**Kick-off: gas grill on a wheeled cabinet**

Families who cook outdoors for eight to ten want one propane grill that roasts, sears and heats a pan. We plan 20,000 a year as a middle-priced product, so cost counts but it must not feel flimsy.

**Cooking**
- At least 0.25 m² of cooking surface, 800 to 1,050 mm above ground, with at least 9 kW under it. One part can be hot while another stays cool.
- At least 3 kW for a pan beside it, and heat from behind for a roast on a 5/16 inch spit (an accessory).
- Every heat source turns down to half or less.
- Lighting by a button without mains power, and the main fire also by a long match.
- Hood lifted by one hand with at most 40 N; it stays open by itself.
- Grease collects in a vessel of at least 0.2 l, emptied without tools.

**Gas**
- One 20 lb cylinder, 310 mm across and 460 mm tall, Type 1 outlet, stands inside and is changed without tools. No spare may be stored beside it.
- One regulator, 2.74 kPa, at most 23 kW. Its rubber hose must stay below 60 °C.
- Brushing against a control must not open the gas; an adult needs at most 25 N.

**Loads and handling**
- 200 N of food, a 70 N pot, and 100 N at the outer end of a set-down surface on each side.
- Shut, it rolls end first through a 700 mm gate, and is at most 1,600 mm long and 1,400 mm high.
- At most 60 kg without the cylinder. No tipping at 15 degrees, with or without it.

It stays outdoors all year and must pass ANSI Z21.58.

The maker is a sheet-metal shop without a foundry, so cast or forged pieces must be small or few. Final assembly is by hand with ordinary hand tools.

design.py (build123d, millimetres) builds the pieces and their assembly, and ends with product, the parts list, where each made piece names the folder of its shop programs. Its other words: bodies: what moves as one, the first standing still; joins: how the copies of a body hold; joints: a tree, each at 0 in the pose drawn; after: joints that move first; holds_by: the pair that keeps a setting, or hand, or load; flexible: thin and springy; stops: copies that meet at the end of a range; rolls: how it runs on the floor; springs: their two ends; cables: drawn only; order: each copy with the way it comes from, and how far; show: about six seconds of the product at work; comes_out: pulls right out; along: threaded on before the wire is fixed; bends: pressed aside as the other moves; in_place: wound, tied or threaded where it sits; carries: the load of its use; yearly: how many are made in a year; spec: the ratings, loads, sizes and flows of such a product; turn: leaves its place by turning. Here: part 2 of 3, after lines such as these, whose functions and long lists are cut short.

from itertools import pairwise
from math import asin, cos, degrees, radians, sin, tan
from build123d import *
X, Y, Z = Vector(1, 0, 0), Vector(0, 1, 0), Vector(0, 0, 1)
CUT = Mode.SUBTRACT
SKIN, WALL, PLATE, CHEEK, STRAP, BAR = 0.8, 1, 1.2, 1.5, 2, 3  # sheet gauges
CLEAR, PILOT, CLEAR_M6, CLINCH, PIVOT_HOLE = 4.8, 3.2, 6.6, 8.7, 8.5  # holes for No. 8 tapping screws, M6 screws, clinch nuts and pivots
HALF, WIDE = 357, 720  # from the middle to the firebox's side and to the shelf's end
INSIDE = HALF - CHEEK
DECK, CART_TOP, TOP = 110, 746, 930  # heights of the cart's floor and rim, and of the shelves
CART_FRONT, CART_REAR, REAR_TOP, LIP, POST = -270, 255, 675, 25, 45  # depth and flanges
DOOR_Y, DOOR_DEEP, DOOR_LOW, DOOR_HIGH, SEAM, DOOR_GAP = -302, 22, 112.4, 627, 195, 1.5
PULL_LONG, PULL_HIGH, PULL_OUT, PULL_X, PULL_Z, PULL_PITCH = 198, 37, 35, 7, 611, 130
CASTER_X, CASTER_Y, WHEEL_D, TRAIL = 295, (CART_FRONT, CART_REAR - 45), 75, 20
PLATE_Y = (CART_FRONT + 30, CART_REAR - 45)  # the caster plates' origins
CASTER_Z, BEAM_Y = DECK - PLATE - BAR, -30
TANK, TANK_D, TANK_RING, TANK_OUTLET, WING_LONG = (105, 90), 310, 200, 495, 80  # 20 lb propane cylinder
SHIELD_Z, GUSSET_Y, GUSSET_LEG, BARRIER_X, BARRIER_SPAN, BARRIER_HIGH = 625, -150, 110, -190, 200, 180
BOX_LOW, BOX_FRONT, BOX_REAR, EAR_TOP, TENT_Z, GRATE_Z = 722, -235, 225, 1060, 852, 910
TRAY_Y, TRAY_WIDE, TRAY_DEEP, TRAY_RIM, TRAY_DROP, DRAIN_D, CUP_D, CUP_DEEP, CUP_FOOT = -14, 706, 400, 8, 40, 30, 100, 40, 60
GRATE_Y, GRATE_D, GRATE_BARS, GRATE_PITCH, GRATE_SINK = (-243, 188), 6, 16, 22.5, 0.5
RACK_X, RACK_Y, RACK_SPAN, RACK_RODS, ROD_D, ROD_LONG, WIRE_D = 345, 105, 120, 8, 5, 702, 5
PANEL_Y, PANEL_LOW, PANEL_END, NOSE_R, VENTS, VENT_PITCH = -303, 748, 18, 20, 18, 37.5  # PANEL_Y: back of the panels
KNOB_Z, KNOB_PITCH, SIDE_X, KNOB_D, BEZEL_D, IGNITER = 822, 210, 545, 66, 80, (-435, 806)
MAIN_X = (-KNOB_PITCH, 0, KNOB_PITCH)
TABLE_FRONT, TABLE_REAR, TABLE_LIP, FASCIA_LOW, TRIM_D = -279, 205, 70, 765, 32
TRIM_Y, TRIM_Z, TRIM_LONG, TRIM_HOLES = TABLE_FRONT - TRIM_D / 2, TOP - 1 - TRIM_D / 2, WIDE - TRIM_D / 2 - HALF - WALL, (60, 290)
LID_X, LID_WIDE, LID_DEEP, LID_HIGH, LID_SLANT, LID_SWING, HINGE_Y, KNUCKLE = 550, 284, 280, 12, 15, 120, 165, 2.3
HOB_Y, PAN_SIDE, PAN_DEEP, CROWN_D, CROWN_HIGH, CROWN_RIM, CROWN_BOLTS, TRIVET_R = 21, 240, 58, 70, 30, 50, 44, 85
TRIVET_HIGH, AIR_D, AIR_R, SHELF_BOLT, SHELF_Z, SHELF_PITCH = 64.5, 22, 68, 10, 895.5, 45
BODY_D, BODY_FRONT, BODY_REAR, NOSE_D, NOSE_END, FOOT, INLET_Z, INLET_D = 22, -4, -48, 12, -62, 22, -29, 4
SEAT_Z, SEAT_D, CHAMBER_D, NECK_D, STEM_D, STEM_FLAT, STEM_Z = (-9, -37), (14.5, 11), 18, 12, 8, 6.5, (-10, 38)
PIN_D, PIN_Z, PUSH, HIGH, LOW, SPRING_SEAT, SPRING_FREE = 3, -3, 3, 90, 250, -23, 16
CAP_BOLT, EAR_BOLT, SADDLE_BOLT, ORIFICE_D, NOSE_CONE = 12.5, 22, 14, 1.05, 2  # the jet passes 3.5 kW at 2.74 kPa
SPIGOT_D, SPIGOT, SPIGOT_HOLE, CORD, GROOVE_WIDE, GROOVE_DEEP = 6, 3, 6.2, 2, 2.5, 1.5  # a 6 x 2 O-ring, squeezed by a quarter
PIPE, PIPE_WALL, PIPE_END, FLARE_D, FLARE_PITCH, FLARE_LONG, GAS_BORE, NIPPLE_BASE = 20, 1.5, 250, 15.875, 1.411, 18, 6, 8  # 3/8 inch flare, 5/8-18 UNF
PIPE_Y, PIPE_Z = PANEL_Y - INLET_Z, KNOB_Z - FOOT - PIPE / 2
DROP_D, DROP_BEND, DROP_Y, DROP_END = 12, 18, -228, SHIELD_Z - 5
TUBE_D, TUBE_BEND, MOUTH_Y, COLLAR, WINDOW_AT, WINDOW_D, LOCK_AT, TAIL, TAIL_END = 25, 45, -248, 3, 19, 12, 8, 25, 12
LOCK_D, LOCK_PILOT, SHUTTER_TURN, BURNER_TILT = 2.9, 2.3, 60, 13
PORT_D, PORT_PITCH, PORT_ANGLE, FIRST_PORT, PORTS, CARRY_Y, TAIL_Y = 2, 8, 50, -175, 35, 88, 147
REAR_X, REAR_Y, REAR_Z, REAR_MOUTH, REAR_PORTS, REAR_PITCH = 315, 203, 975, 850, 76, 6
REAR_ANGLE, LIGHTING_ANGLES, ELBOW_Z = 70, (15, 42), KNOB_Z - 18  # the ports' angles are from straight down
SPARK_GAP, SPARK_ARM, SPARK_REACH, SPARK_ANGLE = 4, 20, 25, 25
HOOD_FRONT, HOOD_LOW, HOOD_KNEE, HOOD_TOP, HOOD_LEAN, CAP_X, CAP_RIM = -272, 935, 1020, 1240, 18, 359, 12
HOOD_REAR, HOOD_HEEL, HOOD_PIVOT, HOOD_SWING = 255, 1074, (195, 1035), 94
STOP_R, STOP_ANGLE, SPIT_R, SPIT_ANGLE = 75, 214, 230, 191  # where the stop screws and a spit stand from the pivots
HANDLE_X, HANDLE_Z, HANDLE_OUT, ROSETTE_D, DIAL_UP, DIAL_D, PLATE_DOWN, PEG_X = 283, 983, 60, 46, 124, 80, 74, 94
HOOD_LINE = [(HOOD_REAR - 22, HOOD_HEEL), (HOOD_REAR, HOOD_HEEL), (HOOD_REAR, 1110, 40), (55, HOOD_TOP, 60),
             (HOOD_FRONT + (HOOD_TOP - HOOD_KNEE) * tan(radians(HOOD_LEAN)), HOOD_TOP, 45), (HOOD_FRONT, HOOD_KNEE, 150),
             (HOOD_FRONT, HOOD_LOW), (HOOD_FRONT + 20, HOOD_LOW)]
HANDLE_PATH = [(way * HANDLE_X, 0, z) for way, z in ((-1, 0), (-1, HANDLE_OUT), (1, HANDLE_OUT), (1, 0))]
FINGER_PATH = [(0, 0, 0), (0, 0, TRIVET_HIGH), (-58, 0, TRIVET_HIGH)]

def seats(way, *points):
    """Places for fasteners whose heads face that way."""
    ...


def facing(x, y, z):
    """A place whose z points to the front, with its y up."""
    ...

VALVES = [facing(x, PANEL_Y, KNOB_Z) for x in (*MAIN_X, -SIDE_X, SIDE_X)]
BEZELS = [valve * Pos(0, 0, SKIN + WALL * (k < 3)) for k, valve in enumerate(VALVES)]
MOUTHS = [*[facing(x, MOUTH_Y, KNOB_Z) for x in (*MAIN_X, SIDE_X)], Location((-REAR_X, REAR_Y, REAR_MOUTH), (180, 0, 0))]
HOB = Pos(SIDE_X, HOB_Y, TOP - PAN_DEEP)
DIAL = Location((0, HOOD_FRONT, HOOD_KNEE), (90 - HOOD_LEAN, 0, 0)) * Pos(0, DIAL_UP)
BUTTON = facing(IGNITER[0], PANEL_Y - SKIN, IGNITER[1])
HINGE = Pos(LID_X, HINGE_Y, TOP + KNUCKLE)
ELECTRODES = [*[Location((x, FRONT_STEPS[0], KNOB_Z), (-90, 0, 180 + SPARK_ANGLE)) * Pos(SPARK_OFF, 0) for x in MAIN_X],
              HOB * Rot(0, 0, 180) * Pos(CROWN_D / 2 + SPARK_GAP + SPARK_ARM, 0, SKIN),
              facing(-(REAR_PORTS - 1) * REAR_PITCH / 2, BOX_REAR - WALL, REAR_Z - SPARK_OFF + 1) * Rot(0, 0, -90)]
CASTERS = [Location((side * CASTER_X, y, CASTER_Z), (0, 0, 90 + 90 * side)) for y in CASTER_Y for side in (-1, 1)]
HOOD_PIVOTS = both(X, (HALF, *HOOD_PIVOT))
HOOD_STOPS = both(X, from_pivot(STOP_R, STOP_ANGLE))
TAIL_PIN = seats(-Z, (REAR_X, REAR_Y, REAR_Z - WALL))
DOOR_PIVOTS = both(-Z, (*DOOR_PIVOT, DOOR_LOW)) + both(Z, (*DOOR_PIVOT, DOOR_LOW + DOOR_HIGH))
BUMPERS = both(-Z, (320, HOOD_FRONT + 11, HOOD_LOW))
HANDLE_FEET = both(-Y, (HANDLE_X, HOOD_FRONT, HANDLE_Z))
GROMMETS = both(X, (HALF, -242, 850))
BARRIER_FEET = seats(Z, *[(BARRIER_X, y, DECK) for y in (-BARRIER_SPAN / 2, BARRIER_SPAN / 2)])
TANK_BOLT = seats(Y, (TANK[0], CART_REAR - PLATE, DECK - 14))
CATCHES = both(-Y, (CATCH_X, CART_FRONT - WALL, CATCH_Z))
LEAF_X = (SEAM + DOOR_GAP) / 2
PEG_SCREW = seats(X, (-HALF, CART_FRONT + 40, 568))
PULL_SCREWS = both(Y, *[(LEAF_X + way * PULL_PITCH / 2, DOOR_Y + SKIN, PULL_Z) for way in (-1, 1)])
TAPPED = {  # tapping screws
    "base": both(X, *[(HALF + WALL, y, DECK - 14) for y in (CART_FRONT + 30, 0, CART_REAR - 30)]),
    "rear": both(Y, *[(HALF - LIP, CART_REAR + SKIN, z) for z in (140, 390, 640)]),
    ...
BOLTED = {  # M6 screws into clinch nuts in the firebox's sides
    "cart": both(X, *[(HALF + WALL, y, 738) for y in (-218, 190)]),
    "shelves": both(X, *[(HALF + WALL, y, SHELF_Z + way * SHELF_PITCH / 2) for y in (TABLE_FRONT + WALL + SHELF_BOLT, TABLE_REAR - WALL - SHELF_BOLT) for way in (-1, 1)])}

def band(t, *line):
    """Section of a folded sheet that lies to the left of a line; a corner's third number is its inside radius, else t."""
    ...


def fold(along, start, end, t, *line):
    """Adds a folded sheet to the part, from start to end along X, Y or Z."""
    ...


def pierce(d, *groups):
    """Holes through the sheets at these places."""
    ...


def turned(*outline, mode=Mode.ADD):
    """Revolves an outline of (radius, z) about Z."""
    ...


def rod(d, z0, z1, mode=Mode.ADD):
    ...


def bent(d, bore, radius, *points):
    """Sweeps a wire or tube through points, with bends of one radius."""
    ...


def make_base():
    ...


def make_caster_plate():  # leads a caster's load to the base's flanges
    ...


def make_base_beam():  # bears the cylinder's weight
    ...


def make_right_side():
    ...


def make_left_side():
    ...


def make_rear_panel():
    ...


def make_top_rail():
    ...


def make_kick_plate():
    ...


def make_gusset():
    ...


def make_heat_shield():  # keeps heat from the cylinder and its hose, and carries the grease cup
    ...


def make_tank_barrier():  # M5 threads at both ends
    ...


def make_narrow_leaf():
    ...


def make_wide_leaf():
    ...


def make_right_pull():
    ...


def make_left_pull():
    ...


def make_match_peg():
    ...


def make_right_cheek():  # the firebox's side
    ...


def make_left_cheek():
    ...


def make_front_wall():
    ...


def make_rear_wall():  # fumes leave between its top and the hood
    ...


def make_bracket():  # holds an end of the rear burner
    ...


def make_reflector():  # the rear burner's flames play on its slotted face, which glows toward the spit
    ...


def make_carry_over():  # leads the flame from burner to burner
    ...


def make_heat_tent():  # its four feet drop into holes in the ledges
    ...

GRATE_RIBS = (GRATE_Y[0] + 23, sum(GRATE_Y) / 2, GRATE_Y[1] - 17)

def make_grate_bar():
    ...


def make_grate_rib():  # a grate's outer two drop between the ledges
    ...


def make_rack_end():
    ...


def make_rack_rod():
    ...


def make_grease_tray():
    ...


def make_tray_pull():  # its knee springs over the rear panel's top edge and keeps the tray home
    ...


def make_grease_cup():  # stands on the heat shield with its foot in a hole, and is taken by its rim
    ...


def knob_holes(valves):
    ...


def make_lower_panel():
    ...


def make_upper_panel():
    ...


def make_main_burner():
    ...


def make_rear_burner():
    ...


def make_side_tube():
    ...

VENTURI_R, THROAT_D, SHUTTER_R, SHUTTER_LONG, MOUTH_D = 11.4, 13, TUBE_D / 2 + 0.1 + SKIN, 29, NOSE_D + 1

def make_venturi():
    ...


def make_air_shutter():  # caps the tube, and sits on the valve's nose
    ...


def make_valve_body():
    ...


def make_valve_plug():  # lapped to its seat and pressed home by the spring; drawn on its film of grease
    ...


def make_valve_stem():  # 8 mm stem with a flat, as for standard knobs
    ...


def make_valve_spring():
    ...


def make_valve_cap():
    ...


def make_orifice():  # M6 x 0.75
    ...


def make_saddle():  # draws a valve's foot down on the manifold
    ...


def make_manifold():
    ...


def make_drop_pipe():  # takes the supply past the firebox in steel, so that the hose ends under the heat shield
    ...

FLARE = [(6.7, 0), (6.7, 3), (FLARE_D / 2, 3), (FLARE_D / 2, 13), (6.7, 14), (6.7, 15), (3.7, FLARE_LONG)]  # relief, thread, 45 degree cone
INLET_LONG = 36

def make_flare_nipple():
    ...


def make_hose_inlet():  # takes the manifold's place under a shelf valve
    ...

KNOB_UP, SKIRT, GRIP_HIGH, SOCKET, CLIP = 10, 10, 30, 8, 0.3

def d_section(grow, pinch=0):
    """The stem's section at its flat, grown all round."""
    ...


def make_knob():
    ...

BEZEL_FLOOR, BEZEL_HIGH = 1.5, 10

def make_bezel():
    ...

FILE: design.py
# Shelves and side burner
def table():
    out, low, corner = WIDE - SKIN, TOP - TABLE_LIP, 2 * WALL
    with BuildPart() as part:
        fold(Y, TABLE_FRONT + corner, TABLE_REAR - corner, WALL, (out, low), (out, TOP), (HALF, TOP), (HALF, low))
        fold(X, HALF + corner, out - corner, WALL, (TABLE_REAR, low), (TABLE_REAR, TOP), (TABLE_FRONT, TOP), (TABLE_FRONT, low))
        with BuildSketch(Plane.YZ.offset(HALF)), Locations((TABLE_FRONT, low), (TABLE_REAR - WALL, low)):
            Rectangle(WALL, TABLE_LIP - 5, align=Align.MIN)
        extrude(amount=corner)  # the aprons bear on the firebox
        pierce(CLEAR_M6, BOLTED["shelves"])
        pierce(CLEAR, TAPPED["trim"])
        pierce(PILOT, TAPPED["fascia"])
    return part.part

def make_shelf_bracket():  # ties an apron to the shelf's bolts
    with BuildPart() as part:
        fold(Z, -SHELF_PITCH / 2 - 9, SHELF_PITCH / 2 + 9, CHEEK, (0, LIP), (0, 0), (45, 0))
        pierce(CLEAR_M6, seats(X, *[(0, SHELF_BOLT, way * SHELF_PITCH / 2) for way in (-1, 1)]))
    return part.part


def make_left_table():
    return table().mirror(Plane.YZ)


def make_right_table():
    with BuildPart() as part:
        add(table())
        with BuildSketch(Plane((SIDE_X, HOB_Y, TOP))):
            RectangleRounded(PAN_SIDE + 6, PAN_SIDE + 6, 53)  # for the drip pan
        extrude(amount=-WALL, mode=CUT)
        pierce(PILOT, TAPPED["pan"])
    return part.part


def make_right_fascia():
    face, inner, top, corner = PANEL_Y - SKIN, HALF + WALL, TRIM_Z - TRIM_D / 2, 2 * SKIN
    with BuildPart() as part:
        fold(X, inner + corner, WIDE - corner, SKIN, (TABLE_FRONT - 1, top), (face, top), (face, FASCIA_LOW + corner))
        fillet(part.edges().filter_by(Axis.Y).group_by(Axis.Z)[0].sort_by(Axis.X)[-1], 15)
        fold(X, inner + corner, WIDE - 20, SKIN, (face, KNOB_Z), (face, FASCIA_LOW), (face + 10, FASCIA_LOW))  # turned-in edge
        fold(Z, FASCIA_LOW + 19, top - corner, SKIN, (WIDE - LIP, face), (WIDE, face), (WIDE, -235))
        fold(Z, FASCIA_LOW + corner, TOP - TABLE_LIP - 2, SKIN, (inner, PANEL_Y - WALL + PANEL_END), (inner, face), (inner + LIP, face))
        knob_holes(VALVES[4:])
        pierce(CLEAR, TAPPED["panel ends"], TAPPED["fascia"])
    return part.part


def make_left_fascia():
    with BuildPart() as part:
        add(make_right_fascia().mirror(Plane.YZ))
        pierce(18.3, [BUTTON])
    return part.part


def make_shelf_trim():
    with BuildPart() as part:
        rod(TRIM_D, 0, TRIM_LONG)
        rod(TRIM_D - 2 * WALL, 0, TRIM_LONG, CUT)
        pierce(PILOT, [facing(0, TRIM_D / 2, at) for at in TRIM_HOLES])
    return part.part


DOME_LINE = [(0, -TRIM_D / 2), (TRIM_D / 2, -TRIM_D / 2, 11), (TRIM_D / 2, 0)]


def make_trim_dome():
    with BuildPart() as part:
        revolve(Plane.XZ * band(WALL, *DOME_LINE), Axis.Z)
    return part.part


def pan_form(inset, rim):
    """The underside of the drip pan, or with an inset its top side."""
    with BuildPart() as form:
        with BuildSketch(Plane.XY.offset(PAN_DEEP + inset)):
            RectangleRounded(PAN_SIDE - 1.4 * inset, PAN_SIDE - 1.4 * inset, 50 - 0.7 * inset)
        extrude(amount=-PAN_DEEP, taper=20)
        fillet(form.faces().sort_by(Axis.Z)[0].edges(), 8 - inset)
        with BuildSketch(Plane.XY.offset(PAN_DEEP + inset)):
            RectangleRounded(PAN_SIDE + 2 * rim, PAN_SIDE + 2 * rim, 10)
        extrude(amount=SKIN + 30 * inset)
        fillet(form.faces().filter_by(Plane.XY).sort_by(Axis.Z)[1].inner_wires()[0].edges(), 4 + inset)
    return form.part


PAN_HOLES = {TUBE_D + 1: [Location()], CLEAR: [HOB.inverse() * seat for seat in TAPPED["pan"] + TAPPED["crown"]], 8.2: [HOB.inverse() * ELECTRODES[3]],
             AIR_D: [Rot(0, 0, 30 * k) * Pos(AIR_R, 0) for k in range(-5, 6)]}  # these feed the flame from below, and drain the pan


def make_drip_pan():  # left bare, as the side burner's spark returns through it
    with BuildPart() as part:
        add(pan_form(0, 9))
        add(pan_form(SKIN, 20), mode=CUT)
        for d, places in PAN_HOLES.items():
            pierce(d, places)
    return part.part


def make_burner_flange():
    with BuildPart() as part:
        with BuildSketch():
            Circle(CROWN_RIM)
            Circle(TUBE_D / 2 + 0.1, mode=CUT)
            with PolarLocations(CROWN_BOLTS, 3):
                Circle(PILOT / 2, mode=CUT)
        extrude(amount=-PLATE)
    return part.part


CROWN_LINE = [(CROWN_RIM, SKIN), (CROWN_D / 2, SKIN, 3), (CROWN_D / 2, CROWN_HIGH, 3), (0, CROWN_HIGH)]
CROWN_PORT_D, CROWN_PORTS = 3, [Rot(0, 0, 12 * k + 90) * facing(0, -CROWN_D / 2, 22) for k in range(30)]


def make_burner_crown():
    with BuildPart() as part:
        revolve(Plane.XZ * band(SKIN, *CROWN_LINE), Axis.Z)
        pierce(CROWN_PORT_D, CROWN_PORTS)
        with PolarLocations(CROWN_BOLTS, 3):
            Cylinder(CLEAR / 2, 4, mode=CUT)
    return part.part


def make_trivet_ring():
    with BuildPart() as part:
        Torus(TRIVET_R, WIRE_D / 2)
    return part.part


def make_trivet_finger():
    with BuildPart() as part:
        bent(WIRE_D, 0, 10, *FINGER_PATH)
    return part.part


SLANT = Vector(-sin(radians(LID_SLANT)), cos(radians(LID_SLANT)))  # up the lid's rear flange, in (y, z)


def make_side_lid():  # about its hinge's pin; a finger gets under its front lip
    x, top, front, corner = LID_WIDE / 2, LID_HIGH - KNUCKLE, 6 - LID_DEEP, 2 * WALL
    heel = SLANT * (top / SLANT.Y)
    with BuildPart() as part:
        fold(X, corner - x, x - corner, WALL, tuple(SLANT * (KNUCKLE + 0.2))[:2], (heel.X, top), (front, top), (front - 9, top - 3))
        fold(Y, front + corner, heel.X - corner, WALL, (x, -KNUCKLE), (x, top), (-x, top), (-x, -KNUCKLE))
    return part.part


# Hood
def make_hood_shell():
    with BuildPart() as part:
        fold(X, 3 - CAP_X, CAP_X - 3, SKIN, *HOOD_LINE)
        pierce(10.5, [DIAL])
        pierce(4.2, [DIAL * Pos(way * PEG_X, -PLATE_DOWN) for way in (-1, 1)])
        pierce(CLEAR_M6, HANDLE_FEET)
        pierce(6, BUMPERS)
    return part.part


def cap_form(grow, deep):
    """The hood's outline, run on past its lower edge, as a pan with rounded edges."""
    line = [(HOOD_REAR, 880), *HOOD_LINE[2:-2], (HOOD_FRONT, 880)]
    with BuildPart() as form:
        with BuildSketch(Plane.YZ.offset(grow)) as outline:
            Polygon(*[p[:2] for p in line])
            for y, z, radius in line[1:-1]:
                fillet(outline.vertices().sort_by_distance((y, z))[0], radius + SKIN)
            fillet(outline.vertices().group_by(Axis.Y)[0], 20)
            offset(amount=grow)
        extrude(amount=-deep - grow)
        fillet(form.faces().sort_by(Axis.X)[-1].edges(), 2.5 + grow)
    return form.part


def hood_slot(radius, start, sweep, wide):
    """A slot about the hood's pivot, in (y, z)."""
    with BuildSketch() as slot:
        with BuildLine():
            track = CenterArc(HOOD_PIVOT, radius, start, sweep)
        SlotArc(track, wide)
    return slot.sketch


def stop_slot():
    """The stop screw's track in an end cap: its far end stops the open hood."""
    return hood_slot(STOP_R, STOP_ANGLE - 2, HOOD_SWING + 2, PIVOT_HOLE)


def make_right_cap():
    with BuildPart() as part:
        add(cap_form(SKIN, CAP_RIM))
        add(cap_form(0, CAP_RIM), mode=CUT)
        with BuildSketch(Plane.YZ):  # the rim ends above the firebox, and the tail swings clear of the shelf
            Polygon((-300, HOOD_LOW), (HOOD_PIVOT[0], HOOD_LOW), (HOOD_REAR - 4, 958), (HOOD_REAR - 4, HOOD_HEEL), (300, HOOD_HEEL), (300, 850), (-300, 850))
            add(stop_slot())
            add(hood_slot(SPIT_R, SPIT_ANGLE, 25, 56))  # clears a spit and its motor's bracket
        extrude(amount=20, both=True, mode=CUT)
        pierce(PIVOT_HOLE, seats(X, (0, *HOOD_PIVOT)))
    return part.part


def make_left_cap():
    return make_right_cap().mirror(Plane.YZ)


def make_hood_handle():
    with BuildPart() as part:
        bent(TUBE_D, TUBE_D - 2 * WALL, TUBE_BEND, *HANDLE_PATH)
    return part.part


def make_handle_plate():  # backs the hood under a foot of the handle
    with BuildPart() as part:
        with BuildSketch():
            with Locations((0, -16)):
                RectangleRounded(60, 56, 4)
            Circle(CLEAR_M6 / 2, mode=CUT)
        extrude(amount=-CHEEK)
    return part.part


def make_rosette():
    r = ROSETTE_D / 2
    with BuildPart() as part:
        turned((3.3, 0), (14.6, 0), (15, 6), (16.4, 6), (r - 2.2, 2.5), (r - 2, 0), (r, 0), (r - 0.2, 4), (15.5, 9.5), (13.2, 9.5), (12.7, 2), (3.3, 2))
    return part.part


BADGE_WIDE, BADGE_THICK, PLATE_WIDE, PLATE_HIGH = 200, 4, 176, 48


def barrel(wide, high, sag):
    """Outline with a bulging top and bottom."""
    x, y = wide / 2, high / 2
    with BuildSketch() as outline:
        with BuildLine():
            for way in (-1, 1):
                ThreePointArc((-x, way * (y - sag)), (0, way * y), (x, way * (y - sag)))
                Line((way * x, sag - y), (way * x, y - sag))
        make_face()
        fillet(outline.vertices(), 3)
    return outline.sketch


def plate_recess():  # traps the name plate
    with BuildPart() as recess:
        extrude(Pos(0, -PLATE_DOWN) * barrel(PLATE_WIDE + 4, PLATE_HIGH + 4, 8), SKIN + 0.3)
    return recess.part

def make_dial_bezel():
    r, x, top, low = DIAL_D / 2, BADGE_WIDE / 2, -36, -106
    with BuildPart() as part:
        with BuildSketch() as frame:
            with BuildLine():
                ThreePointArc((-x, low), (0, low - 5), (x, low))
                Polyline((x, low), (x, top), (-x, top), (-x, low))
            make_face()
            fillet(frame.vertices(), 4)
        extrude(amount=BADGE_THICK, taper=1.5)
        fillet(part.faces().sort_by(Axis.Z)[-1].edges(), 2)
        turned((0, 0), (r + 12, 0), (r + 11, 3), (r + 4, 5), (r + 3.5, 10), (0, 10))
        turned((0, 2), (r + 0.2, 2), (r + 0.7, 10), (0, 10), mode=CUT)
        extrude(Pos(0, -PLATE_DOWN) * barrel(PLATE_WIDE - 2, PLATE_HIGH - 2, 8), BADGE_THICK, taper=-10, mode=CUT)
        add(plate_recess(), mode=CUT)
        with Locations((0, -PLATE_DOWN, -1.5)), GridLocations(2 * PEG_X, 0, 2, 1):
            Cone(1.8, 2, 3)  # locating pegs
        pierce(10.5, [Location()])
    return part.part


def make_name_plate():
    with BuildPart() as part:
        extrude(barrel(PLATE_WIDE + 3.4, PLATE_HIGH + 3.4, 8), SKIN)
    return part.part


SHOULDER_D, SHOULDER, PIVOT_THREAD, PIVOT_HEAD = 8, 4, 11, (13, 2.5)


def make_pivot_screw():  # M6
    with BuildPart() as part:
        rod(6, -PIVOT_THREAD, 0)
        rod(SHOULDER_D, 0, SHOULDER)
        rod(PIVOT_HEAD[0], SHOULDER, SHOULDER + PIVOT_HEAD[1])
        with BuildSketch(Plane.XY.offset(SHOULDER + PIVOT_HEAD[1])):
            RegularPolygon(2, 6, major_radius=False)
        extrude(amount=-3, mode=CUT)
    return part.part


def make_bumper():  # its barb is pushed through the sheet
    with BuildPart() as part:
        turned((0, 5), (4, 5), (6, 0), (3, 0), (3, -SKIN), (3.8, -SKIN), (2, -5), (0, -5))
    return part.part


# Bought parts
def make_screw(d, long, head, high, point=0):
    with BuildPart() as part:
        tip = [(0.4, -long), (d / 2, point - long)] if point else [(0.39 * d, -long), (d / 2, 0.12 * d - long)]
        turned((0, -long), *tip, (d / 2, 0), (head / 2, 0), (head / 2, 0.45 * high), (0.3 * head, high), (0, high))
    return part.part


def make_nut(d, flats, high):
    with BuildPart() as part:
        with BuildSketch():
            RegularPolygon(flats / 2, 6, major_radius=False)
            Circle(d / 2, mode=CUT)
        extrude(amount=high)
    return part.part


def make_ring(bore, d, high):
    with BuildPart() as part:
        rod(d, 0, high)
        rod(bore, 0, high, CUT)
    return part.part


def make_round(*outline):
    with BuildPart() as part:
        turned(*outline)
    return part.part


def make_knob_clip():  # its flat presses on the stem's, and its barbs bite into the knob
    with BuildPart() as part:
        extrude(d_section(CLIP) - d_section(0, 0.2), -SOCKET)
        with Locations((0, 0, -SOCKET / 2)), PolarLocations(STEM_D / 2 + CLIP, 2):
            Box(0.5, 1.5, 1)
        with Locations((0, STEM_D / 2)):
            Box(1.5, 2, 2 * SOCKET, mode=CUT)  # slit
    return part.part


def make_tank_bolt():
    with BuildPart() as part:
        rod(6, 0, WING_LONG)
        rod(12, WING_LONG, WING_LONG + 6)
        with BuildSketch(Plane.XZ), Locations((0, WING_LONG + 9)):
            SlotOverall(28, 11)
        extrude(amount=1.5, both=True)
    return part.part

def make_caster_fork():
    drop = CASTER_Z - WHEEL_D / 2
    with BuildPart() as part:
        with BuildSketch(Plane.XZ):
            Polygon((-20, -10), (TRAIL - 9, -drop - 8), (TRAIL + 9, -drop - 8), (22, -10))
        extrude(amount=16, both=True)
        with Locations((0, 0, -13)):
            Box(80, 27, 80, align=(Align.CENTER, Align.CENTER, Align.MAX), mode=CUT)
        with Locations(facing(TRAIL, 0, -drop)):
            rod(8, -16, 16)
            with Locations((0, 8, 19)):
                Box(40, 2, 8)  # brake pedal
        rod(10.2, -10, -13, CUT)
    return part.part


def make_cylinder():  # its ends are domed, and its hand wheel turns
    r, low = TANK_D / 2, -30
    with BuildPart() as part:
        with BuildSketch(Plane.XZ) as shell:
            Polygon((0, 0), (r, 0), (r, 340), (0, 340))
            fillet(shell.vertices().group_by(Axis.X)[-1], 45)
        revolve(axis=Axis.Z)
        for z0, z1 in ((low, 0), (340, 430)):  # foot ring and collar
            rod(TANK_RING, z0, z1)
            rod(TANK_RING - 6, z0, z1, CUT)
        with Locations((0, -100, 400)):
            Box(120, 100, 100, mode=CUT)
        rod(24, 340, 410)
        rod(50, 410, 420)
        with Locations(facing(0, 0, TANK_OUTLET - DECK)):
            rod(33.3, 14, 36)  # Type 1 outlet, 1-5/16 inch Acme
            rod(20, 0, 14)
    return part.part


def flare_nut():
    """A hose's swivel nut, as it sits on a nipple."""
    with BuildPart() as nut:
        with BuildSketch(Plane.XY.offset(4)):
            RegularPolygon(9.5, 6, major_radius=False)
        extrude(amount=FLARE_LONG)
        turned((0, 4), (FLARE_D / 2, 4), (FLARE_D / 2, 15), *FLARE[-2:], (3.5, FLARE_LONG), (3.5, 22), (0, 22), mode=CUT)
    return nut.part


HOSE_LONG = SIDE_X - INLET_LONG / 2 - PIPE_END - NIPPLE_BASE


def make_side_hose():
    with BuildPart() as part:
        rod(10, 22, HOSE_LONG - 22)
        rod(7, 0, HOSE_LONG, CUT)
        with Locations(Location(), Location((0, 0, HOSE_LONG), (180, 0, 0))):
            add(flare_nut())
    return part.part


def make_rear_hose():
    start, tip = PANEL_Y - BODY_REAR + 4, REAR_MOUTH + 7
    cone = NOSE_END + NOSE_CONE - BODY_REAR + 4
    with BuildPart() as part:
        bent(10, 7, 60, (-SIDE_X, start + 14, KNOB_Z), (-SIDE_X, REAR_Y, KNOB_Z), (-REAR_X - 9, REAR_Y, KNOB_Z))
        with Locations(facing(-SIDE_X, start, KNOB_Z)):  # its nut draws a 45 degree flare onto the valve's cone
            add(make_round((NOSE_D / 2, 0), (8, 0), (8, -14), (3.5, -14), (3.5, cone - 2.5), (NOSE_D / 2, cone)))
        with Locations((-REAR_X, REAR_Y, KNOB_Z)):  # elbow that holds the orifice, and bears the burner's mouth
            Box(18, 18, 2 * (KNOB_Z - ELBOW_Z))
            rod(17, 0, REAR_MOUTH - KNOB_Z)
            rod(NOSE_D, 0, tip - KNOB_Z)
            rod(6, -2, tip - KNOB_Z, CUT)
            rod(6, ELBOW_Z - KNOB_Z, -7, CUT)
            with Locations(Rot(0, -90, 0)):
                rod(4, 0, 9, CUT)
    return part.part


def make_regulator():
    coupling = TANK[1] - 18
    with BuildPart() as part:
        bent(13, GAS_BORE, 60, (0, coupling - 120, TANK_OUTLET), (0, DROP_Y, TANK_OUTLET), (0, DROP_Y, DROP_END - FLARE_LONG - 4))
        with Locations(facing(0, coupling, TANK_OUTLET)):
            rod(48, 0, 32)
            rod(18, 32, 120)
            with Locations(Location((0, 0, 75), (-90, 0, 0))):
                rod(64, -12, 12)
                rod(28, 12, 22)
            rod(33.3, 0, 18, CUT)
            rod(GAS_BORE, 0, 120, CUT)
        with Locations(Pos(-TANK[0], 0) * SUPPLY):
            add(flare_nut())
    return part.part


def make_o_ring():
    with BuildPart() as part:
        Torus((SPIGOT_D + CORD) / 2, CORD / 2)
    return part.part


TERMINALS = [(-20 + 8 * k, 15, -80) for k in range(6)]  # five sparks and the earth


def make_spark_module():
    with BuildPart() as part:
        rod(18, 10, -45)
        rod(21, -SKIN, -5)
        with Locations((0, 5, -60)):
            Box(52, 40, 30)
        rod(14.6, 10, -41, CUT)
        with Locations(*TERMINALS):
            rod(3, 0, 5)
    return part.part


def make_electrode():
    with BuildPart() as part:
        turned((0, 14), (3, 14), (3, 2), (6, 2), (6, 0), (4, 0), (4, -10), (3, -10), (3, -16), (1, -16), (1, -20), (0, -20))
        bent(2, 0, 3, (0, 0, 14), (0, 0, SPARK_REACH), (-SPARK_ARM, 0, SPARK_REACH))
    return part.part


def make_thermometer():
    r = DIAL_D / 2
    with BuildPart() as part:
        turned((0, -55), (2.5, -55), (2.5, -14), (5, -14), (5, 2), (r, 2), (r, 11), (r - 3, 11), (r - 3, 7), (1, 7), (1, 10), (2, 10), (2, 10.5), (0, 10.5))
        with Locations((0, 0, 7)), PolarLocations(r - 9, 13, -30, 260):
            Box(7, 1, 0.6, mode=CUT)
    return part.part


def make_pointer():
    with BuildPart() as part:
        with BuildSketch(Plane.XY.offset(8.5)):
            Polygon((-0.5, -32), (0.5, -32), (2, 12), (-2, 12))
            Circle(3.5)
            Circle(1.1, mode=CUT)
        extrude(amount=1)
    return part.part


def make_hinge_leaf(moves):
    """Half of a piano hinge, about its pin; the halves take turns at the knuckles."""
    long, pitch, pin, root = 260, 20, 1.25, KNUCKLE + 0.5
    blade = Rot(LID_SLANT + 90, 0, 0) * Pos(0, 0, 1.5 * WALL) if moves else Rot(180, 0, 0) * Pos(0, 0, KNUCKLE - WALL / 2)
    with BuildPart() as part:
        with Locations(blade * Pos(0, root)):
            Box(long, 5 if moves else 8, WALL, align=(Align.CENTER, Align.MIN, Align.CENTER))
        with GridLocations(2 * pitch, 0, 6 if moves else 7, 1):
            Cylinder(pin + WALL, pitch - 0.5, rotation=(0, 90, 0))
            with Locations(blade * Pos(0, root - 1)):
                Box(pitch - 0.5, 2.5, WALL)
        Cylinder(pin + 0.05 * moves, long, rotation=(0, 90, 0), mode=CUT if moves else Mode.ADD)
    return part.part


def behind(place, t):
    """The far side of a sheet, facing away."""
    return place * Location((0, 0, -t), (180, 0, 0))


def endwise(x, y, z, way):
    """A place whose z points along X, one way or the other, with its y up."""
    return Plane((x, y, z), Y * way, X * way).location


SIDES, DOOR_Z = (-1, 1), DOOR_LOW + DOOR_HIGH / 2
UNDER = [valve * facing(0, -FOOT, INLET_Z) for valve in VALVES]
SADDLES = [place * Pos(0, 0, PIPE) for place in UNDER]
PIPE_ENDS = [endwise(side * (PIPE_END + NIPPLE_BASE), PIPE_Y, PIPE_Z, side) for side in SIDES]
SUPPLY = Location((TANK[0], DROP_Y, DROP_END), (180, 0, 0))
TRIMS = [Plane((side * (HALF + WALL), TRIM_Y, TRIM_Z), Z * -side, X * side).location for side in SIDES]
JETS = [*[VALVES[k] * Pos(0, 0, NOSE_END) for k in (0, 1, 2, 4)], MOUTHS[4] * Pos(0, 0, -7)]
BOLTS = [*BOLTED["cart"], *BOLTED["shelves"]]
HOOD_SCREWS = HOOD_PIVOTS + HOOD_STOPS
PIVOT_BACKS = [behind(place, SKIN) for place in DOOR_PIVOTS] + [behind(place, CHEEK) for place in HOOD_SCREWS] + [behind(TAIL_PIN[0], 2 * WALL)]
ELBOW_SEAT = behind(Pos(-REAR_X, REAR_Y, ELBOW_Z), STRAP)
SADDLE_SIDES = [Pos(0, way * SADDLE_BOLT) for way in SIDES]
WHEELS = [caster * facing(TRAIL, 0, WHEEL_D / 2 - CASTER_Z) for caster in CASTERS]

if __name__ == "__main__":
    tapper, long_tapper, m3 = make_screw(4.2, 9.5, 8, 3.5, 3.4), make_screw(4.2, 13, 8, 3.5, 3.4), make_screw(3, 8, 5.6, 2.4)
    m4, m6 = {long: make_screw(4, long, 8, 3.1) for long in (8, 16, 30)}, {long: make_screw(6, long, 10.5, 3.3) for long in (8, 10, 12)}
    lock_nut, m5_nut, m8_nut, caster_nut = make_nut(6, 10, 6), make_nut(5, 8, 4.7), make_nut(8, 13, 4), make_nut(10, 16, 11.4)
    clinch = make_round((3, -0.9), (CLINCH / 2, -0.9), (CLINCH / 2, 0), (5.5, 0), (5.5, 4), (3, 4))
    catch, catch_spacer, lock_screw = make_round((2, 0), (8, 0), (8, 20), (0, 20), (0, 6), (2, 6)), make_ring(4.3, 7, 10), make_screw(LOCK_D, 6.5, 5.6, 2.4, 2.3)
    grommet = make_round((4, 2), (9.5, 2), (9.5, 0), (7, 0), (7, -CHEEK), (8, -CHEEK), (7, -3.5), (4, -3.5))
    caster_stem = make_round((0, 20), (5, 20), (5, 0), (22, 0), (22, -10), (5, -10), (5, -13.1), (7, -13.1), (7, -15), (0, -15))
    wheel = make_round((4.1, -13), (31, -13), (WHEEL_D / 2, -8), (WHEEL_D / 2, 8), (31, 13), (4.1, 13))
    gusset, narrow, wide, fork, pivot, bumper = make_gusset(), make_narrow_leaf(), make_wide_leaf(), make_caster_fork(), make_pivot_screw(), make_bumper()
    burner, venturi, shutter, tent, bracket = make_main_burner(), make_venturi(), make_air_shutter(), make_heat_tent(), make_bracket()
    grate_bar, grate_rib = make_grate_bar(), make_grate_rib()
    body, plug, stem, spring, cap, orifice = make_valve_body(), make_valve_plug(), make_valve_stem(), make_valve_spring(), make_valve_cap(), make_orifice()
    o_ring, saddle, nipple, inlet, hose, knob, bezel = make_o_ring(), make_saddle(), make_flare_nipple(), make_hose_inlet(), make_side_hose(), make_knob(), make_bezel()
    rack_end, rack_rod, trim, dome, finger = make_rack_end(), make_rack_rod(), make_shelf_trim(), make_trim_dome(), make_trivet_finger()
    rosette, electrode, insert, washer = make_rosette(), make_electrode(), make_ring(6, 22.6, 8), make_ring(8.4, 16, 1.6)
    pin, m6_washer = make_round((0, 0), (PIN_D / 2, 0), (PIN_D / 2, 12), (0, 12)), make_ring(6.4, 12, 1.6)
    caster_plate, handle_plate, shelf_bracket, clip = make_caster_plate(), make_handle_plate(), make_shelf_bracket(), make_knob_clip()
    assembly = Compound(children=[
        Location() * make_base(),  # Base-1
        Pos(0, BEAM_Y, DECK - PLATE) * make_base_beam(),  # Base beam-1
        *[Location((side * CASTER_X, y, CASTER_Z + BAR / 2), (0, 90 - 90 * side, 0)) * caster_plate for y in PLATE_Y for side in SIDES],  # Caster plate
        Location() * make_left_side(),  # Left side-1
        Location() * make_right_side(),  # Right side-1
        Location() * make_rear_panel(),  # Rear panel-1
        Location() * make_top_rail(),  # Top rail-1
        Location() * make_kick_plate(),  # Kick plate-1
        *[Location((side * HALF, GUSSET_Y, DECK), (0, -45 - 45 * side, 0)) * gusset for side in SIDES],  # Gusset
        Location() * make_heat_shield(),  # Heat shield-1
        Pos(BARRIER_X, 0, DECK) * make_tank_barrier(),  # Tank barrier-1
        *[place * m5_nut for place in BARRIER_FEET + [behind(foot, PLATE) for foot in BARRIER_FEET]],  # Nut M5
        *[place * caster_stem for place in CASTERS],  # Caster stem
        *[place * fork for place in CASTERS],  # Caster fork
        *[place * wheel for place in WHEELS],  # Caster wheel
        *[place * Pos(0, 0, BAR + PLATE) * caster_nut for place in CASTERS],  # Caster nut
        *[Location((side * (HALF + SEAM) / 2, DOOR_Y, DOOR_Z), (0, 90 - 90 * side, 0)) * narrow for side in SIDES],  # Narrow leaf
        *[Pos(side * LEAF_X, DOOR_Y, DOOR_Z) * wide for side in SIDES],  # Wide leaf
        facing(-PULL_X, DOOR_Y, PULL_Z) * make_left_pull(),  # Left pull-1
        facing(PULL_X, DOOR_Y, PULL_Z) * make_right_pull(),  # Right pull-1
        *[place * catch_spacer for place in CATCHES],  # Catch spacer
        *[place * Pos(0, 0, 10) * catch for place in CATCHES],  # Magnetic catch
        *[behind(place, WALL) * m4[16] for place in CATCHES],  # Screw M4x16
        *[place * washer for place in DOOR_PIVOTS[:2]],  # Door washer
        *[place * pivot for place in DOOR_PIVOTS + HOOD_SCREWS + TAIL_PIN],  # Pivot screw
        TAIL_PIN[0] * Pos(0, 0, SHOULDER - 1.6) * make_ring(8.4, 16, 1.6),  # Washer M8-1
        *[place * m6_washer for place in [*PIVOT_BACKS, ELBOW_SEAT]],  # Washer M6
        *[place * Pos(0, 0, 1.6) * lock_nut for place in PIVOT_BACKS],  # Lock nut
        behind(PEG_SCREW[0], WALL) * make_match_peg(),  # Match peg-1
        Pos(*TANK, DECK) * make_cylinder(),  # Cylinder-1
        Location((TANK[0], TANK[1] + TANK_RING / 2, TANK_BOLT[0].position.Z), (-90, 0, 0)) * make_tank_bolt(),  # Cylinder bolt-1
        Pos(TANK[0], 0) * make_regulator(),  # Regulator-1
        Location() * make_left_cheek(),  # Left cheek-1
        Location() * make_right_cheek(),  # Right cheek-1
        Location() * make_front_wall(),  # Front wall-1
        Location() * make_rear_wall(),  # Rear wall-1
        Pos(-INSIDE, REAR_Y, ELBOW_Z) * bracket,  # Bracket-1
        Location((INSIDE, REAR_Y, REAR_Z - WALL), (0, 0, 180)) * bracket,  # Bracket-2
        *[place * clinch for place in [behind(seat, WALL + CHEEK) for seat in BOLTS] + [behind(TANK_BOLT[0], 0)]],  # Clinch nut
        *[place * grommet for place in GROMMETS],  # Grommet
        Location() * make_reflector(),  # Reflector-1
        *[place * burner for place in MOUTHS[:3]],  # Main burner
        MOUTHS[3] * make_side_tube(),  # Side tube-1
        MOUTHS[4] * make_rear_burner(),  # Rear burner-1
        *[place * venturi for place in MOUTHS],  # Venturi
        *[place * Rot(0, 0, -SHUTTER_TURN / 2) * shutter for place in MOUTHS],  # Air shutter
        *[place * facing(0, -SHUTTER_R, -LOCK_AT) * lock_screw for place in MOUTHS],  # Shutter screw
        Pos(0, CARRY_Y, KNOB_Z + TUBE_D / 2) * make_carry_over(),  # Carry over-1
        *[Pos(x, 0, TENT_Z) * tent for x in MAIN_X],  # Heat tent

        *[facing(side * (HALF - 6) / 2 + GRATE_PITCH * (k - (GRATE_BARS - 1) / 2), sum(GRATE_Y) / 2, GRATE_Z + GRATE_D / 2) * grate_bar for side in SIDES for k in range(GRATE_BARS)],  # Grate bar
        *[endwise(side * (HALF - 6) / 2, y, GRATE_Z - GRATE_D / 2 + GRATE_SINK, 1) * grate_rib for side in SIDES for y in GRATE_RIBS],  # Grate rib
        *[Pos(side * RACK_X, RACK_Y, EAR_TOP + ROD_D + WIRE_D / 2) * rack_end for side in SIDES],  # Rack end
        *[endwise(0, RACK_Y + 14 * (k - (RACK_RODS - 1) / 2), EAR_TOP + ROD_D / 2, 1) * rack_rod for k in range(RACK_RODS)],  # Rack rod
        Pos(0, TRAY_Y, BOX_LOW + CHEEK) * make_grease_tray(),  # Grease tray-1
        Location() * make_tray_pull(),  # Tray pull-1
        Pos(0, TRAY_Y, SHIELD_Z) * make_grease_cup(),  # Grease cup-1
        Location() * make_lower_panel(),  # Lower panel-1
        Location() * make_upper_panel(),  # Upper panel-1
        Pos(0, PIPE_Y, PIPE_Z) * make_manifold(),  # Manifold-1
        Pos(TANK[0], 0) * make_drop_pipe(),  # Drop pipe-1
        *[place * nipple for place in (*PIPE_ENDS, SUPPLY)],  # Flare nipple
        *[place * hose for place in PIPE_ENDS],  # Side hose
        *[endwise(side * (SIDE_X - INLET_LONG / 2), PIPE_Y, PIPE_Z, -side) * inlet for side in SIDES],  # Hose inlet
        Location() * make_rear_hose(),  # Rear hose-1
        *[valve * body for valve in VALVES],  # Valve body
        *[valve * plug for valve in VALVES],  # Valve plug
        *[valve * Pos(0, 0, SPRING_SEAT) * spring for valve in VALVES],  # Valve spring
        *[valve * stem for valve in VALVES],  # Valve stem
        *[valve * facing(0, CHAMBER_D / 2 - 0.5, PIN_Z) * pin for valve in VALVES],  # Stem pin
        *[valve * cap for valve in VALVES],  # Valve cap
        *[valve * Pos(0, way * CAP_BOLT) * m3 for valve in VALVES for way in SIDES],  # Screw M3x8
        *[place * orifice for place in JETS],  # Orifice
        *[place * Pos(0, 0, -GROOVE_DEEP / 2) * o_ring for place in UNDER],  # O-ring
        *[place * saddle for place in SADDLES],  # Saddle
        *[place * side * Pos(0, 0, BAR) * m4[30] for place in SADDLES for side in SADDLE_SIDES],  # Screw M4x30
        *[place * bezel for place in BEZELS],  # Bezel
        *[place * Pos(way * EAR_BOLT, 0, BEZEL_FLOOR) * m4[8] for place in BEZELS for way in SIDES],  # Screw M4x8
        *[valve * Pos(0, 0, KNOB_UP) * knob for valve in VALVES],  # Knob
        *[valve * Pos(0, 0, STEM_Z[1]) * clip for valve in VALVES],  # Knob clip

        Location() * make_left_table(),  # Left table-1
        Location() * make_right_table(),  # Right table-1
        *[Location((side * (HALF + WALL), y, SHELF_Z), (turn, 90 - 90 * side, 0)) * shelf_bracket
          for side in SIDES for y, turn in ((TABLE_FRONT + WALL, 0), (TABLE_REAR - WALL, 180))],  # Shelf bracket
        Location() * make_left_fascia(),  # Left fascia-1
        Location() * make_right_fascia(),  # Right fascia-1
        *[place * trim for place in TRIMS],  # Shelf trim
        *[behind(place, -TRIM_LONG) * dome for place in TRIMS],  # Trim dome
        HOB * make_drip_pan(),  # Drip pan-1
        HOB * make_burner_flange(),  # Burner flange-1
        HOB * Pos(0, 0, SKIN) * make_burner_crown(),  # Burner crown-1
        HOB * Pos(0, 0, SKIN + WIRE_D / 2) * make_trivet_ring(),  # Trivet ring-1
        *[HOB * Rot(0, 0, 45 + 90 * k) * Pos(TRIVET_R - WIRE_D, 0, SKIN) * finger for k in range(4)],  # Trivet finger
        HINGE * make_side_lid(),  # Side lid-1
        HINGE * make_hinge_leaf(False),  # Hinge leaf-1
        HINGE * make_hinge_leaf(True),  # Hinge flap-1
        BUTTON * make_spark_module(),  # Spark module-1
        BUTTON * make_ring(18, 30, 4),  # Igniter nut-1
        BUTTON * Pos(0, 0, -41) * make_round((0, 0), (7.15, 0), (7.15, 49.1), (2.55, 49.1), (2.55, 50.3), (0, 50.3)),  # Cell-1
        BUTTON * make_round((9, 4.5), (12, 4.5), (11.5, 17), (7.1, 17), (7.1, 15), (9, 15)),  # Button cap-1
        BUTTON * make_round((0, 10.8), (2, 10.8), (2, 13.5), (8.5, 13.5), (8.5, 15), (7, 15), (7, 19), (5, 20), (0, 20)),  # Button-1
        *[place * electrode for place in ELECTRODES],  # Electrode
        *[behind(place, SKIN if k == 3 else WALL) * m8_nut for k, place in enumerate(ELECTRODES)],  # Nut M8
        Location() * make_hood_shell(),  # Hood shell-1
        Pos(-CAP_X, 0) * make_left_cap(),  # Left cap-1
        Pos(CAP_X, 0) * make_right_cap(),  # Right cap-1
        facing(0, HOOD_FRONT - 2, HANDLE_Z) * make_hood_handle(),  # Hood handle-1
        *[place * rosette for place in HANDLE_FEET],  # Rosette
        *[facing(side * HANDLE_X, HOOD_FRONT + SKIN, HANDLE_Z) * handle_plate for side in SIDES],  # Handle plate
        *[place * Pos(0, 0, 2) * insert for place in HANDLE_FEET],  # Tube nut
        DIAL * make_dial_bezel(),  # Dial bezel-1
        DIAL * Pos(0, -PLATE_DOWN) * make_name_plate(),  # Name plate-1
        DIAL * make_thermometer(),  # Thermometer-1
        DIAL * make_pointer(),  # Pointer-1
        behind(DIAL, SKIN) * make_nut(10, 16, 5),  # Nut M10-1
        *[place * bumper for place in BUMPERS],  # Bumper
        *[place * m6[8] for place in BOLTED["cart"]],  # Screw M6x8
        *[place * Pos(0, 0, CHEEK) * m6[10] for place in BOLTED["shelves"]],  # Screw M6x10
        *[behind(foot, SKIN + CHEEK) * m6[12] for foot in HANDLE_FEET],  # Screw M6x12
        ELBOW_SEAT * Pos(0, 0, 1.6) * m6[12],  # Screw M6x12-3
        *[seat * long_tapper for seat in PULL_SCREWS + PEG_SCREW],  # Long tapping screw
        *[seat * tapper for group in TAPPED.values() for seat in group],  # Tapping screw
    ])


UNDER_PIVOT = ("Washer M6", "Lock nut")


def copies(name, *numbers):
    return [f"{name}-{n}" for n in numbers]


def pivots(*numbers):
    return [copy for name in ("Pivot screw", *UNDER_PIVOT) for copy in copies(name, *numbers)]


def tapped(*groups):
    """Name and place of each tapping screw in these groups."""
    places = [(key, seat) for key, group in TAPPED.items() for seat in group]
    return [(f"Tapping screw-{n}", seat) for n, (key, seat) in enumerate(places, 1) if key in groups]


def way_of(place):
    return Plane(place).z_dir


def put(name, way, travel=60, *numbers):
    return {"put": copies(name, *numbers or [1]) if name[0] != "@" else [name], "from": way, "travel": travel}


def reach(copy, *path):
    return {"put": [copy], "path": path}


def drive(*groups):
    return [{"put": [name], "from": way_of(seat), "travel": 12} for name, seat in tapped(*groups)]


def group(name, first, *steps):
    return {"group": name, "steps": [{"put": [first]}, *steps]}


def valve_steps(n):
    """Builds one valve aside; the rear burner's orifice sits in its hose instead."""
    jet = [put("Orifice", Y, 10, min(n, 4))] if n != 4 else []
    return [group(f"stem {n}", f"Valve stem-{n}", put("Stem pin", Z, 12, n)),
            group(f"valve {n}", f"Valve body-{n}", put("Valve plug", -Y, 40, n), put("Valve spring", -Y, 25, n), put(f"@stem {n}", -Y, 15),
                  put("Valve cap", -Y, 50, n), put("Screw M3x8", -Y, 10, 2 * n - 1, 2 * n), put("O-ring", -Z, 8, n), *jet)]


def clamp_steps(n):
    return [put(f"@valve {n}", Z, 10), put("Saddle", -Z, 5, n), put("Screw M4x30", -Z, 32, 2 * n - 1, 2 * n)]


def burner_steps(n, tube, *more):
    out = way_of(MOUTHS[n - 1])
    return group(f"burner {n}", tube, put("Venturi", out, 50, n), put("Air shutter", out, 40, n), *more)


def at(place, x=0, y=0, z=0):
    return (place * Pos(x, y, z)).position


def lead(k, *via):
    """A lead from the spark module's terminal k, through these points and directions."""
    return {"d": 2.5, "finish": "white silicone", "through": [["frame", at(BUTTON, *TERMINALS[k]), Y], *[["frame", p, way] for p, way in via]]}


def to_electrode(k):
    return at(ELECTRODES[k], z=-20), way_of(ELECTRODES[k])


S430, S304, S420, BRASS = "stainless steel 430", "stainless steel 304", "stainless steel 420", "brass C360"
MADE = [  # material, finish, pieces
    ("steel DC01", "#38383a paint", "Base, Base beam, Left side, Right side, Rear panel, Top rail, Gusset, Narrow leaf, Wide leaf, Lower panel"),
    ("mild steel S235", "#38383a paint", "Caster plate"),
    ("steel DC01", "black paint", "Grease tray, Grease cup, Name plate"),  # vitreous enamel
    ("galvanised steel DX51D", "zinc steel", "Heat shield, Saddle"),
    (S430, "stainless steel", "Kick plate, Left cheek, Right cheek, Front wall, Rear wall, Bracket, Reflector, Carry over, Heat tent, Upper panel, Shelf bracket, "
                              "Left table, Right table, Left fascia, Right fascia, Side lid, Hood shell, Handle plate"),
    (S304, "stainless steel", "Main burner, Rear burner, Side tube, Burner flange, Burner crown, Trivet ring, Trivet finger, Grate bar, Grate rib, Rack end, Rack rod, Tank barrier, "
                              "Venturi, Air shutter, Drip pan, Left cap, Right cap, Pivot screw"),
    (S304, "stainless steel", "Valve spring"),  # hard-drawn spring wire
    (S304, "chrome", "Hood handle, Shelf trim, Trim dome"),  # mirror polished, not plated
    ("mild steel S235", "zinc steel", "Manifold, Drop pipe, Flare nipple"),
    ("brass CW617N", "brass", "Valve body"), (BRASS, "brass", "Valve plug, Valve stem, Orifice, Hose inlet"),
    ("zinc", "zinc", "Valve cap"), ("zinc", "chrome", "Bezel"), ("aluminium A380", "chrome", "Rosette, Dial bezel"), ("ABS", "chrome", "Left pull, Right pull"),
    ("PA6-GF30", "black plastic", "Knob, Match peg"), ("silicone", "black rubber", "Bumper")]
STANDARD = {"Screw M3x8": "ISO7045 M3x8", **{f"Screw M4x{long}": f"ISO7045 M4x{long}" for long in (8, 16, 30)},
            **{f"Screw M6x{long}": f"ISO7380 M6x{long}" for long in (8, 10, 12)}, "Washer M6": "ISO7089 M6", "Washer M8": "ISO7089 M8",
            "Nut M5": "ISO4032 M5", "Nut M8": "ISO4035 M8", "Nut M10": "ISO4035 M10", "Caster nut": "ISO7040 M10"}
HARDENED = {"Tapping screw": "TAPPING 4.2x9.5", "Long tapping screw": "TAPPING 4.2x13", "Shutter screw": "TAPPING 2.9x6.5", "Clinch nut": "CLINCH M6"}  # harder than the sheet that they bite


def thread(male, d, pitch, start, end):
    return {"male": male, "d": d, "pitch": pitch, "from": start, "to": end}


def bought(name, finish, material, grams, *threads, **more):
    return {"bought": name, "finish": finish, "material": material, "grams": grams, "threads": list(threads), **more}


CASTER, THERMOMETER, PIANO, PUSHER = "swivel caster 75 mm with side brake, M10 x 20 stem, 50 kg", "bimetal lid thermometer 80 mm, 400 C", "stainless piano hinge 260 x 1", "igniter push button cap 1.5 V"
HOOD = ["Hood shell-1", "Left cap-1", "Right cap-1", "Hood handle-1", "Dial bezel-1", "Name plate-1", "Thermometer-1", "Nut M10-1",
        *[copy for name in ("Rosette", "Tube nut", "Handle plate", "Bumper", "Screw M6x12") for copy in copies(name, 1, 2)]]
LEFT_SCREWS, RIGHT_SCREWS = copies("Long tapping screw", 3, 4), copies("Long tapping screw", 1, 2)
FIVE, FOUR, BARS = range(1, 6), range(1, 5), range(1, 2 * GRATE_BARS + 1)
INTO_BOX = (at(GROMMETS[1]), X)
product = {
    "name": "Gas grill", "yearly": 20000,
    "pieces": {
        **{name: {"folder": name.lower().replace(" ", "_"), "material": material, "finish": finish} for material, finish, names in MADE for name in names.split(", ")},
        "Tray pull": {"folder": "tray_pull", "material": "steel DC01", "finish": "black paint", "flexible": True},
        **{name: {"bought": size, "material": S304} for name, size in STANDARD.items()},
        **{name: {"bought": size, "material": S420} for name, size in HARDENED.items()},
        "Stem pin": bought("coiled spring pin ISO 8748 3 x 12, hardened", "stainless steel", S420, 0.5),
        "Knob clip": bought("barbed spring clip for an 8 mm D stem", "blackened steel", "spring steel", 0.5, flexible=True),
        "O-ring": {"bought": "ORING 6x2", "material": "rubber FKM"}, "Catch spacer": bought("spacer 4.3 x 7 x 10", "brass", "brass", 2),
        "Door washer": {"bought": "NYLON M8"}, "Cell": {"bought": "CELL AA"},
        "Lock nut": bought("all-metal lock nut M6, ISO 7042", "stainless steel", S304, 3, thread(False, 6, 1, [0, 0, 0], [0, 0, 6])),
        "Caster stem": bought(CASTER, "zinc steel", "steel", 90, thread(True, 10, 1.5, [0, 0, 0], [0, 0, 20])),
        "Caster fork": bought(CASTER, "blackened steel", "steel", 110), "Caster wheel": bought(CASTER, "black plastic", "PP", 80),
        "Magnetic catch": bought("deep pot magnet 16 x 20, M4, 18 N", "zinc steel", "steel", 29, thread(False, 4, 0.7, [0, 0, 0], [0, 0, 6])),
        "Cylinder": bought("20 lb propane cylinder", "white paint", "steel", 8200, thread(True, 33.3, 5.08, [0, -14, TANK_OUTLET - DECK], [0, -36, TANK_OUTLET - DECK])),
        "Cylinder bolt": bought("wing screw M6 x 80", "stainless steel", S304, 27, thread(True, 6, 1, [0, 0, 0], [0, 0, WING_LONG])),
        "Regulator": bought("propane regulator 2.74 kPa, 23 kW, with Type 1 coupling and hose to a 3/8 inch flare nut", "black rubber", "rubber NBR", 450,
                            thread(False, 33.3, 5.08, [0, TANK[1] - 18, TANK_OUTLET], [0, TANK[1] - 36, TANK_OUTLET]),
                            thread(False, FLARE_D, FLARE_PITCH, at(SUPPLY, -TANK[0], z=4), at(SUPPLY, -TANK[0], z=15)), flexible=True),  # only its hose is rubber, and bends
        "Side hose": bought("corrugated gas hose with 3/8 inch flare nuts", "stainless steel", S304, 70,  # this and the rear hose bend by hand, and their nuts swivel
                            thread(False, FLARE_D, FLARE_PITCH, [0, 0, 4], [0, 0, 15]), thread(False, FLARE_D, FLARE_PITCH, [0, 0, HOSE_LONG - 4], [0, 0, HOSE_LONG - 15])),
        "Rear hose": bought("corrugated gas hose with M12 x 1 flare nut and orifice elbow", "stainless steel", S304, 140,
                            thread(False, NOSE_D, 1, at(VALVES[3], z=BODY_REAR - 4), at(VALVES[3], z=NOSE_END + NOSE_CONE)), thread(False, 6, 0.75, at(JETS[4]), at(JETS[4], z=10)),
                            thread(False, 6, 1, [-REAR_X, REAR_Y, ELBOW_Z], [-REAR_X, REAR_Y, KNOB_Z - 7])),
        "Grommet": bought("grommet for a 14 mm hole", "black rubber", "silicone", 1),
        "Hinge leaf": bought(PIANO, "stainless steel", S304, 40), "Hinge flap": bought(PIANO, "stainless steel", S304, 22),
        "Spark module": bought("spark module 1.5 V, 5 outlets and earth, with cell holder", "black plastic", "PBT-GF30", 70, thread(True, 18, 1.5, [0, 0, 0], [0, 0, 10])),
        "Igniter nut": bought("lock nut M18 x 1.5", "black plastic", "PA6", 2, thread(False, 18, 1.5, [0, 0, 0], [0, 0, 4])),
        "Button cap": bought(PUSHER, "black plastic", "PA6", 4, thread(False, 18, 1.5, [0, 0, 4.5], [0, 0, 11])), "Button": bought(PUSHER, "black plastic", "PA6", 2),
        "Electrode": bought("ceramic spark electrode M8", "white ceramic", "ceramic", 6, thread(True, 8, 1.25, [0, 0, 0], [0, 0, -10])),
        "Tube nut": bought("round weld nut M6 for 25 x 1 tube", "stainless steel", S304, 23, thread(False, 6, 1, [0, 0, 0], [0, 0, 8])),
        "Thermometer": bought(THERMOMETER, "white paint", S304, 70, thread(True, 10, 1.5, [0, 0, 0], [0, 0, -14])), "Pointer": bought(THERMOMETER, "black paint", "aluminium", 0.3)},
    "bodies": {
        "frame": ["Base-1"], "hood": HOOD, "pointer": ["Pointer-1"], "lid": ["Side lid-1", "Hinge flap-1"], "tray": ["Grease tray-1", "Tray pull-1"], "button": ["Button-1"],
        "left door": ["Narrow leaf-1", "Wide leaf-1", "Left pull-1", *pivots(2, 4), *LEFT_SCREWS],
        "right door": ["Narrow leaf-2", "Wide leaf-2", "Right pull-1", *pivots(1, 3), *RIGHT_SCREWS],
        **{f"plug {n}": [f"Valve plug-{n}"] for n in FIVE}, **{f"stem {n}": [f"Valve stem-{n}", f"Stem pin-{n}", f"Knob-{n}", f"Knob clip-{n}"] for n in FIVE},
        **{f"fork {n}": [f"Caster fork-{n}"] for n in FOUR}, **{f"wheel {n}": [f"Caster wheel-{n}"] for n in FOUR}},
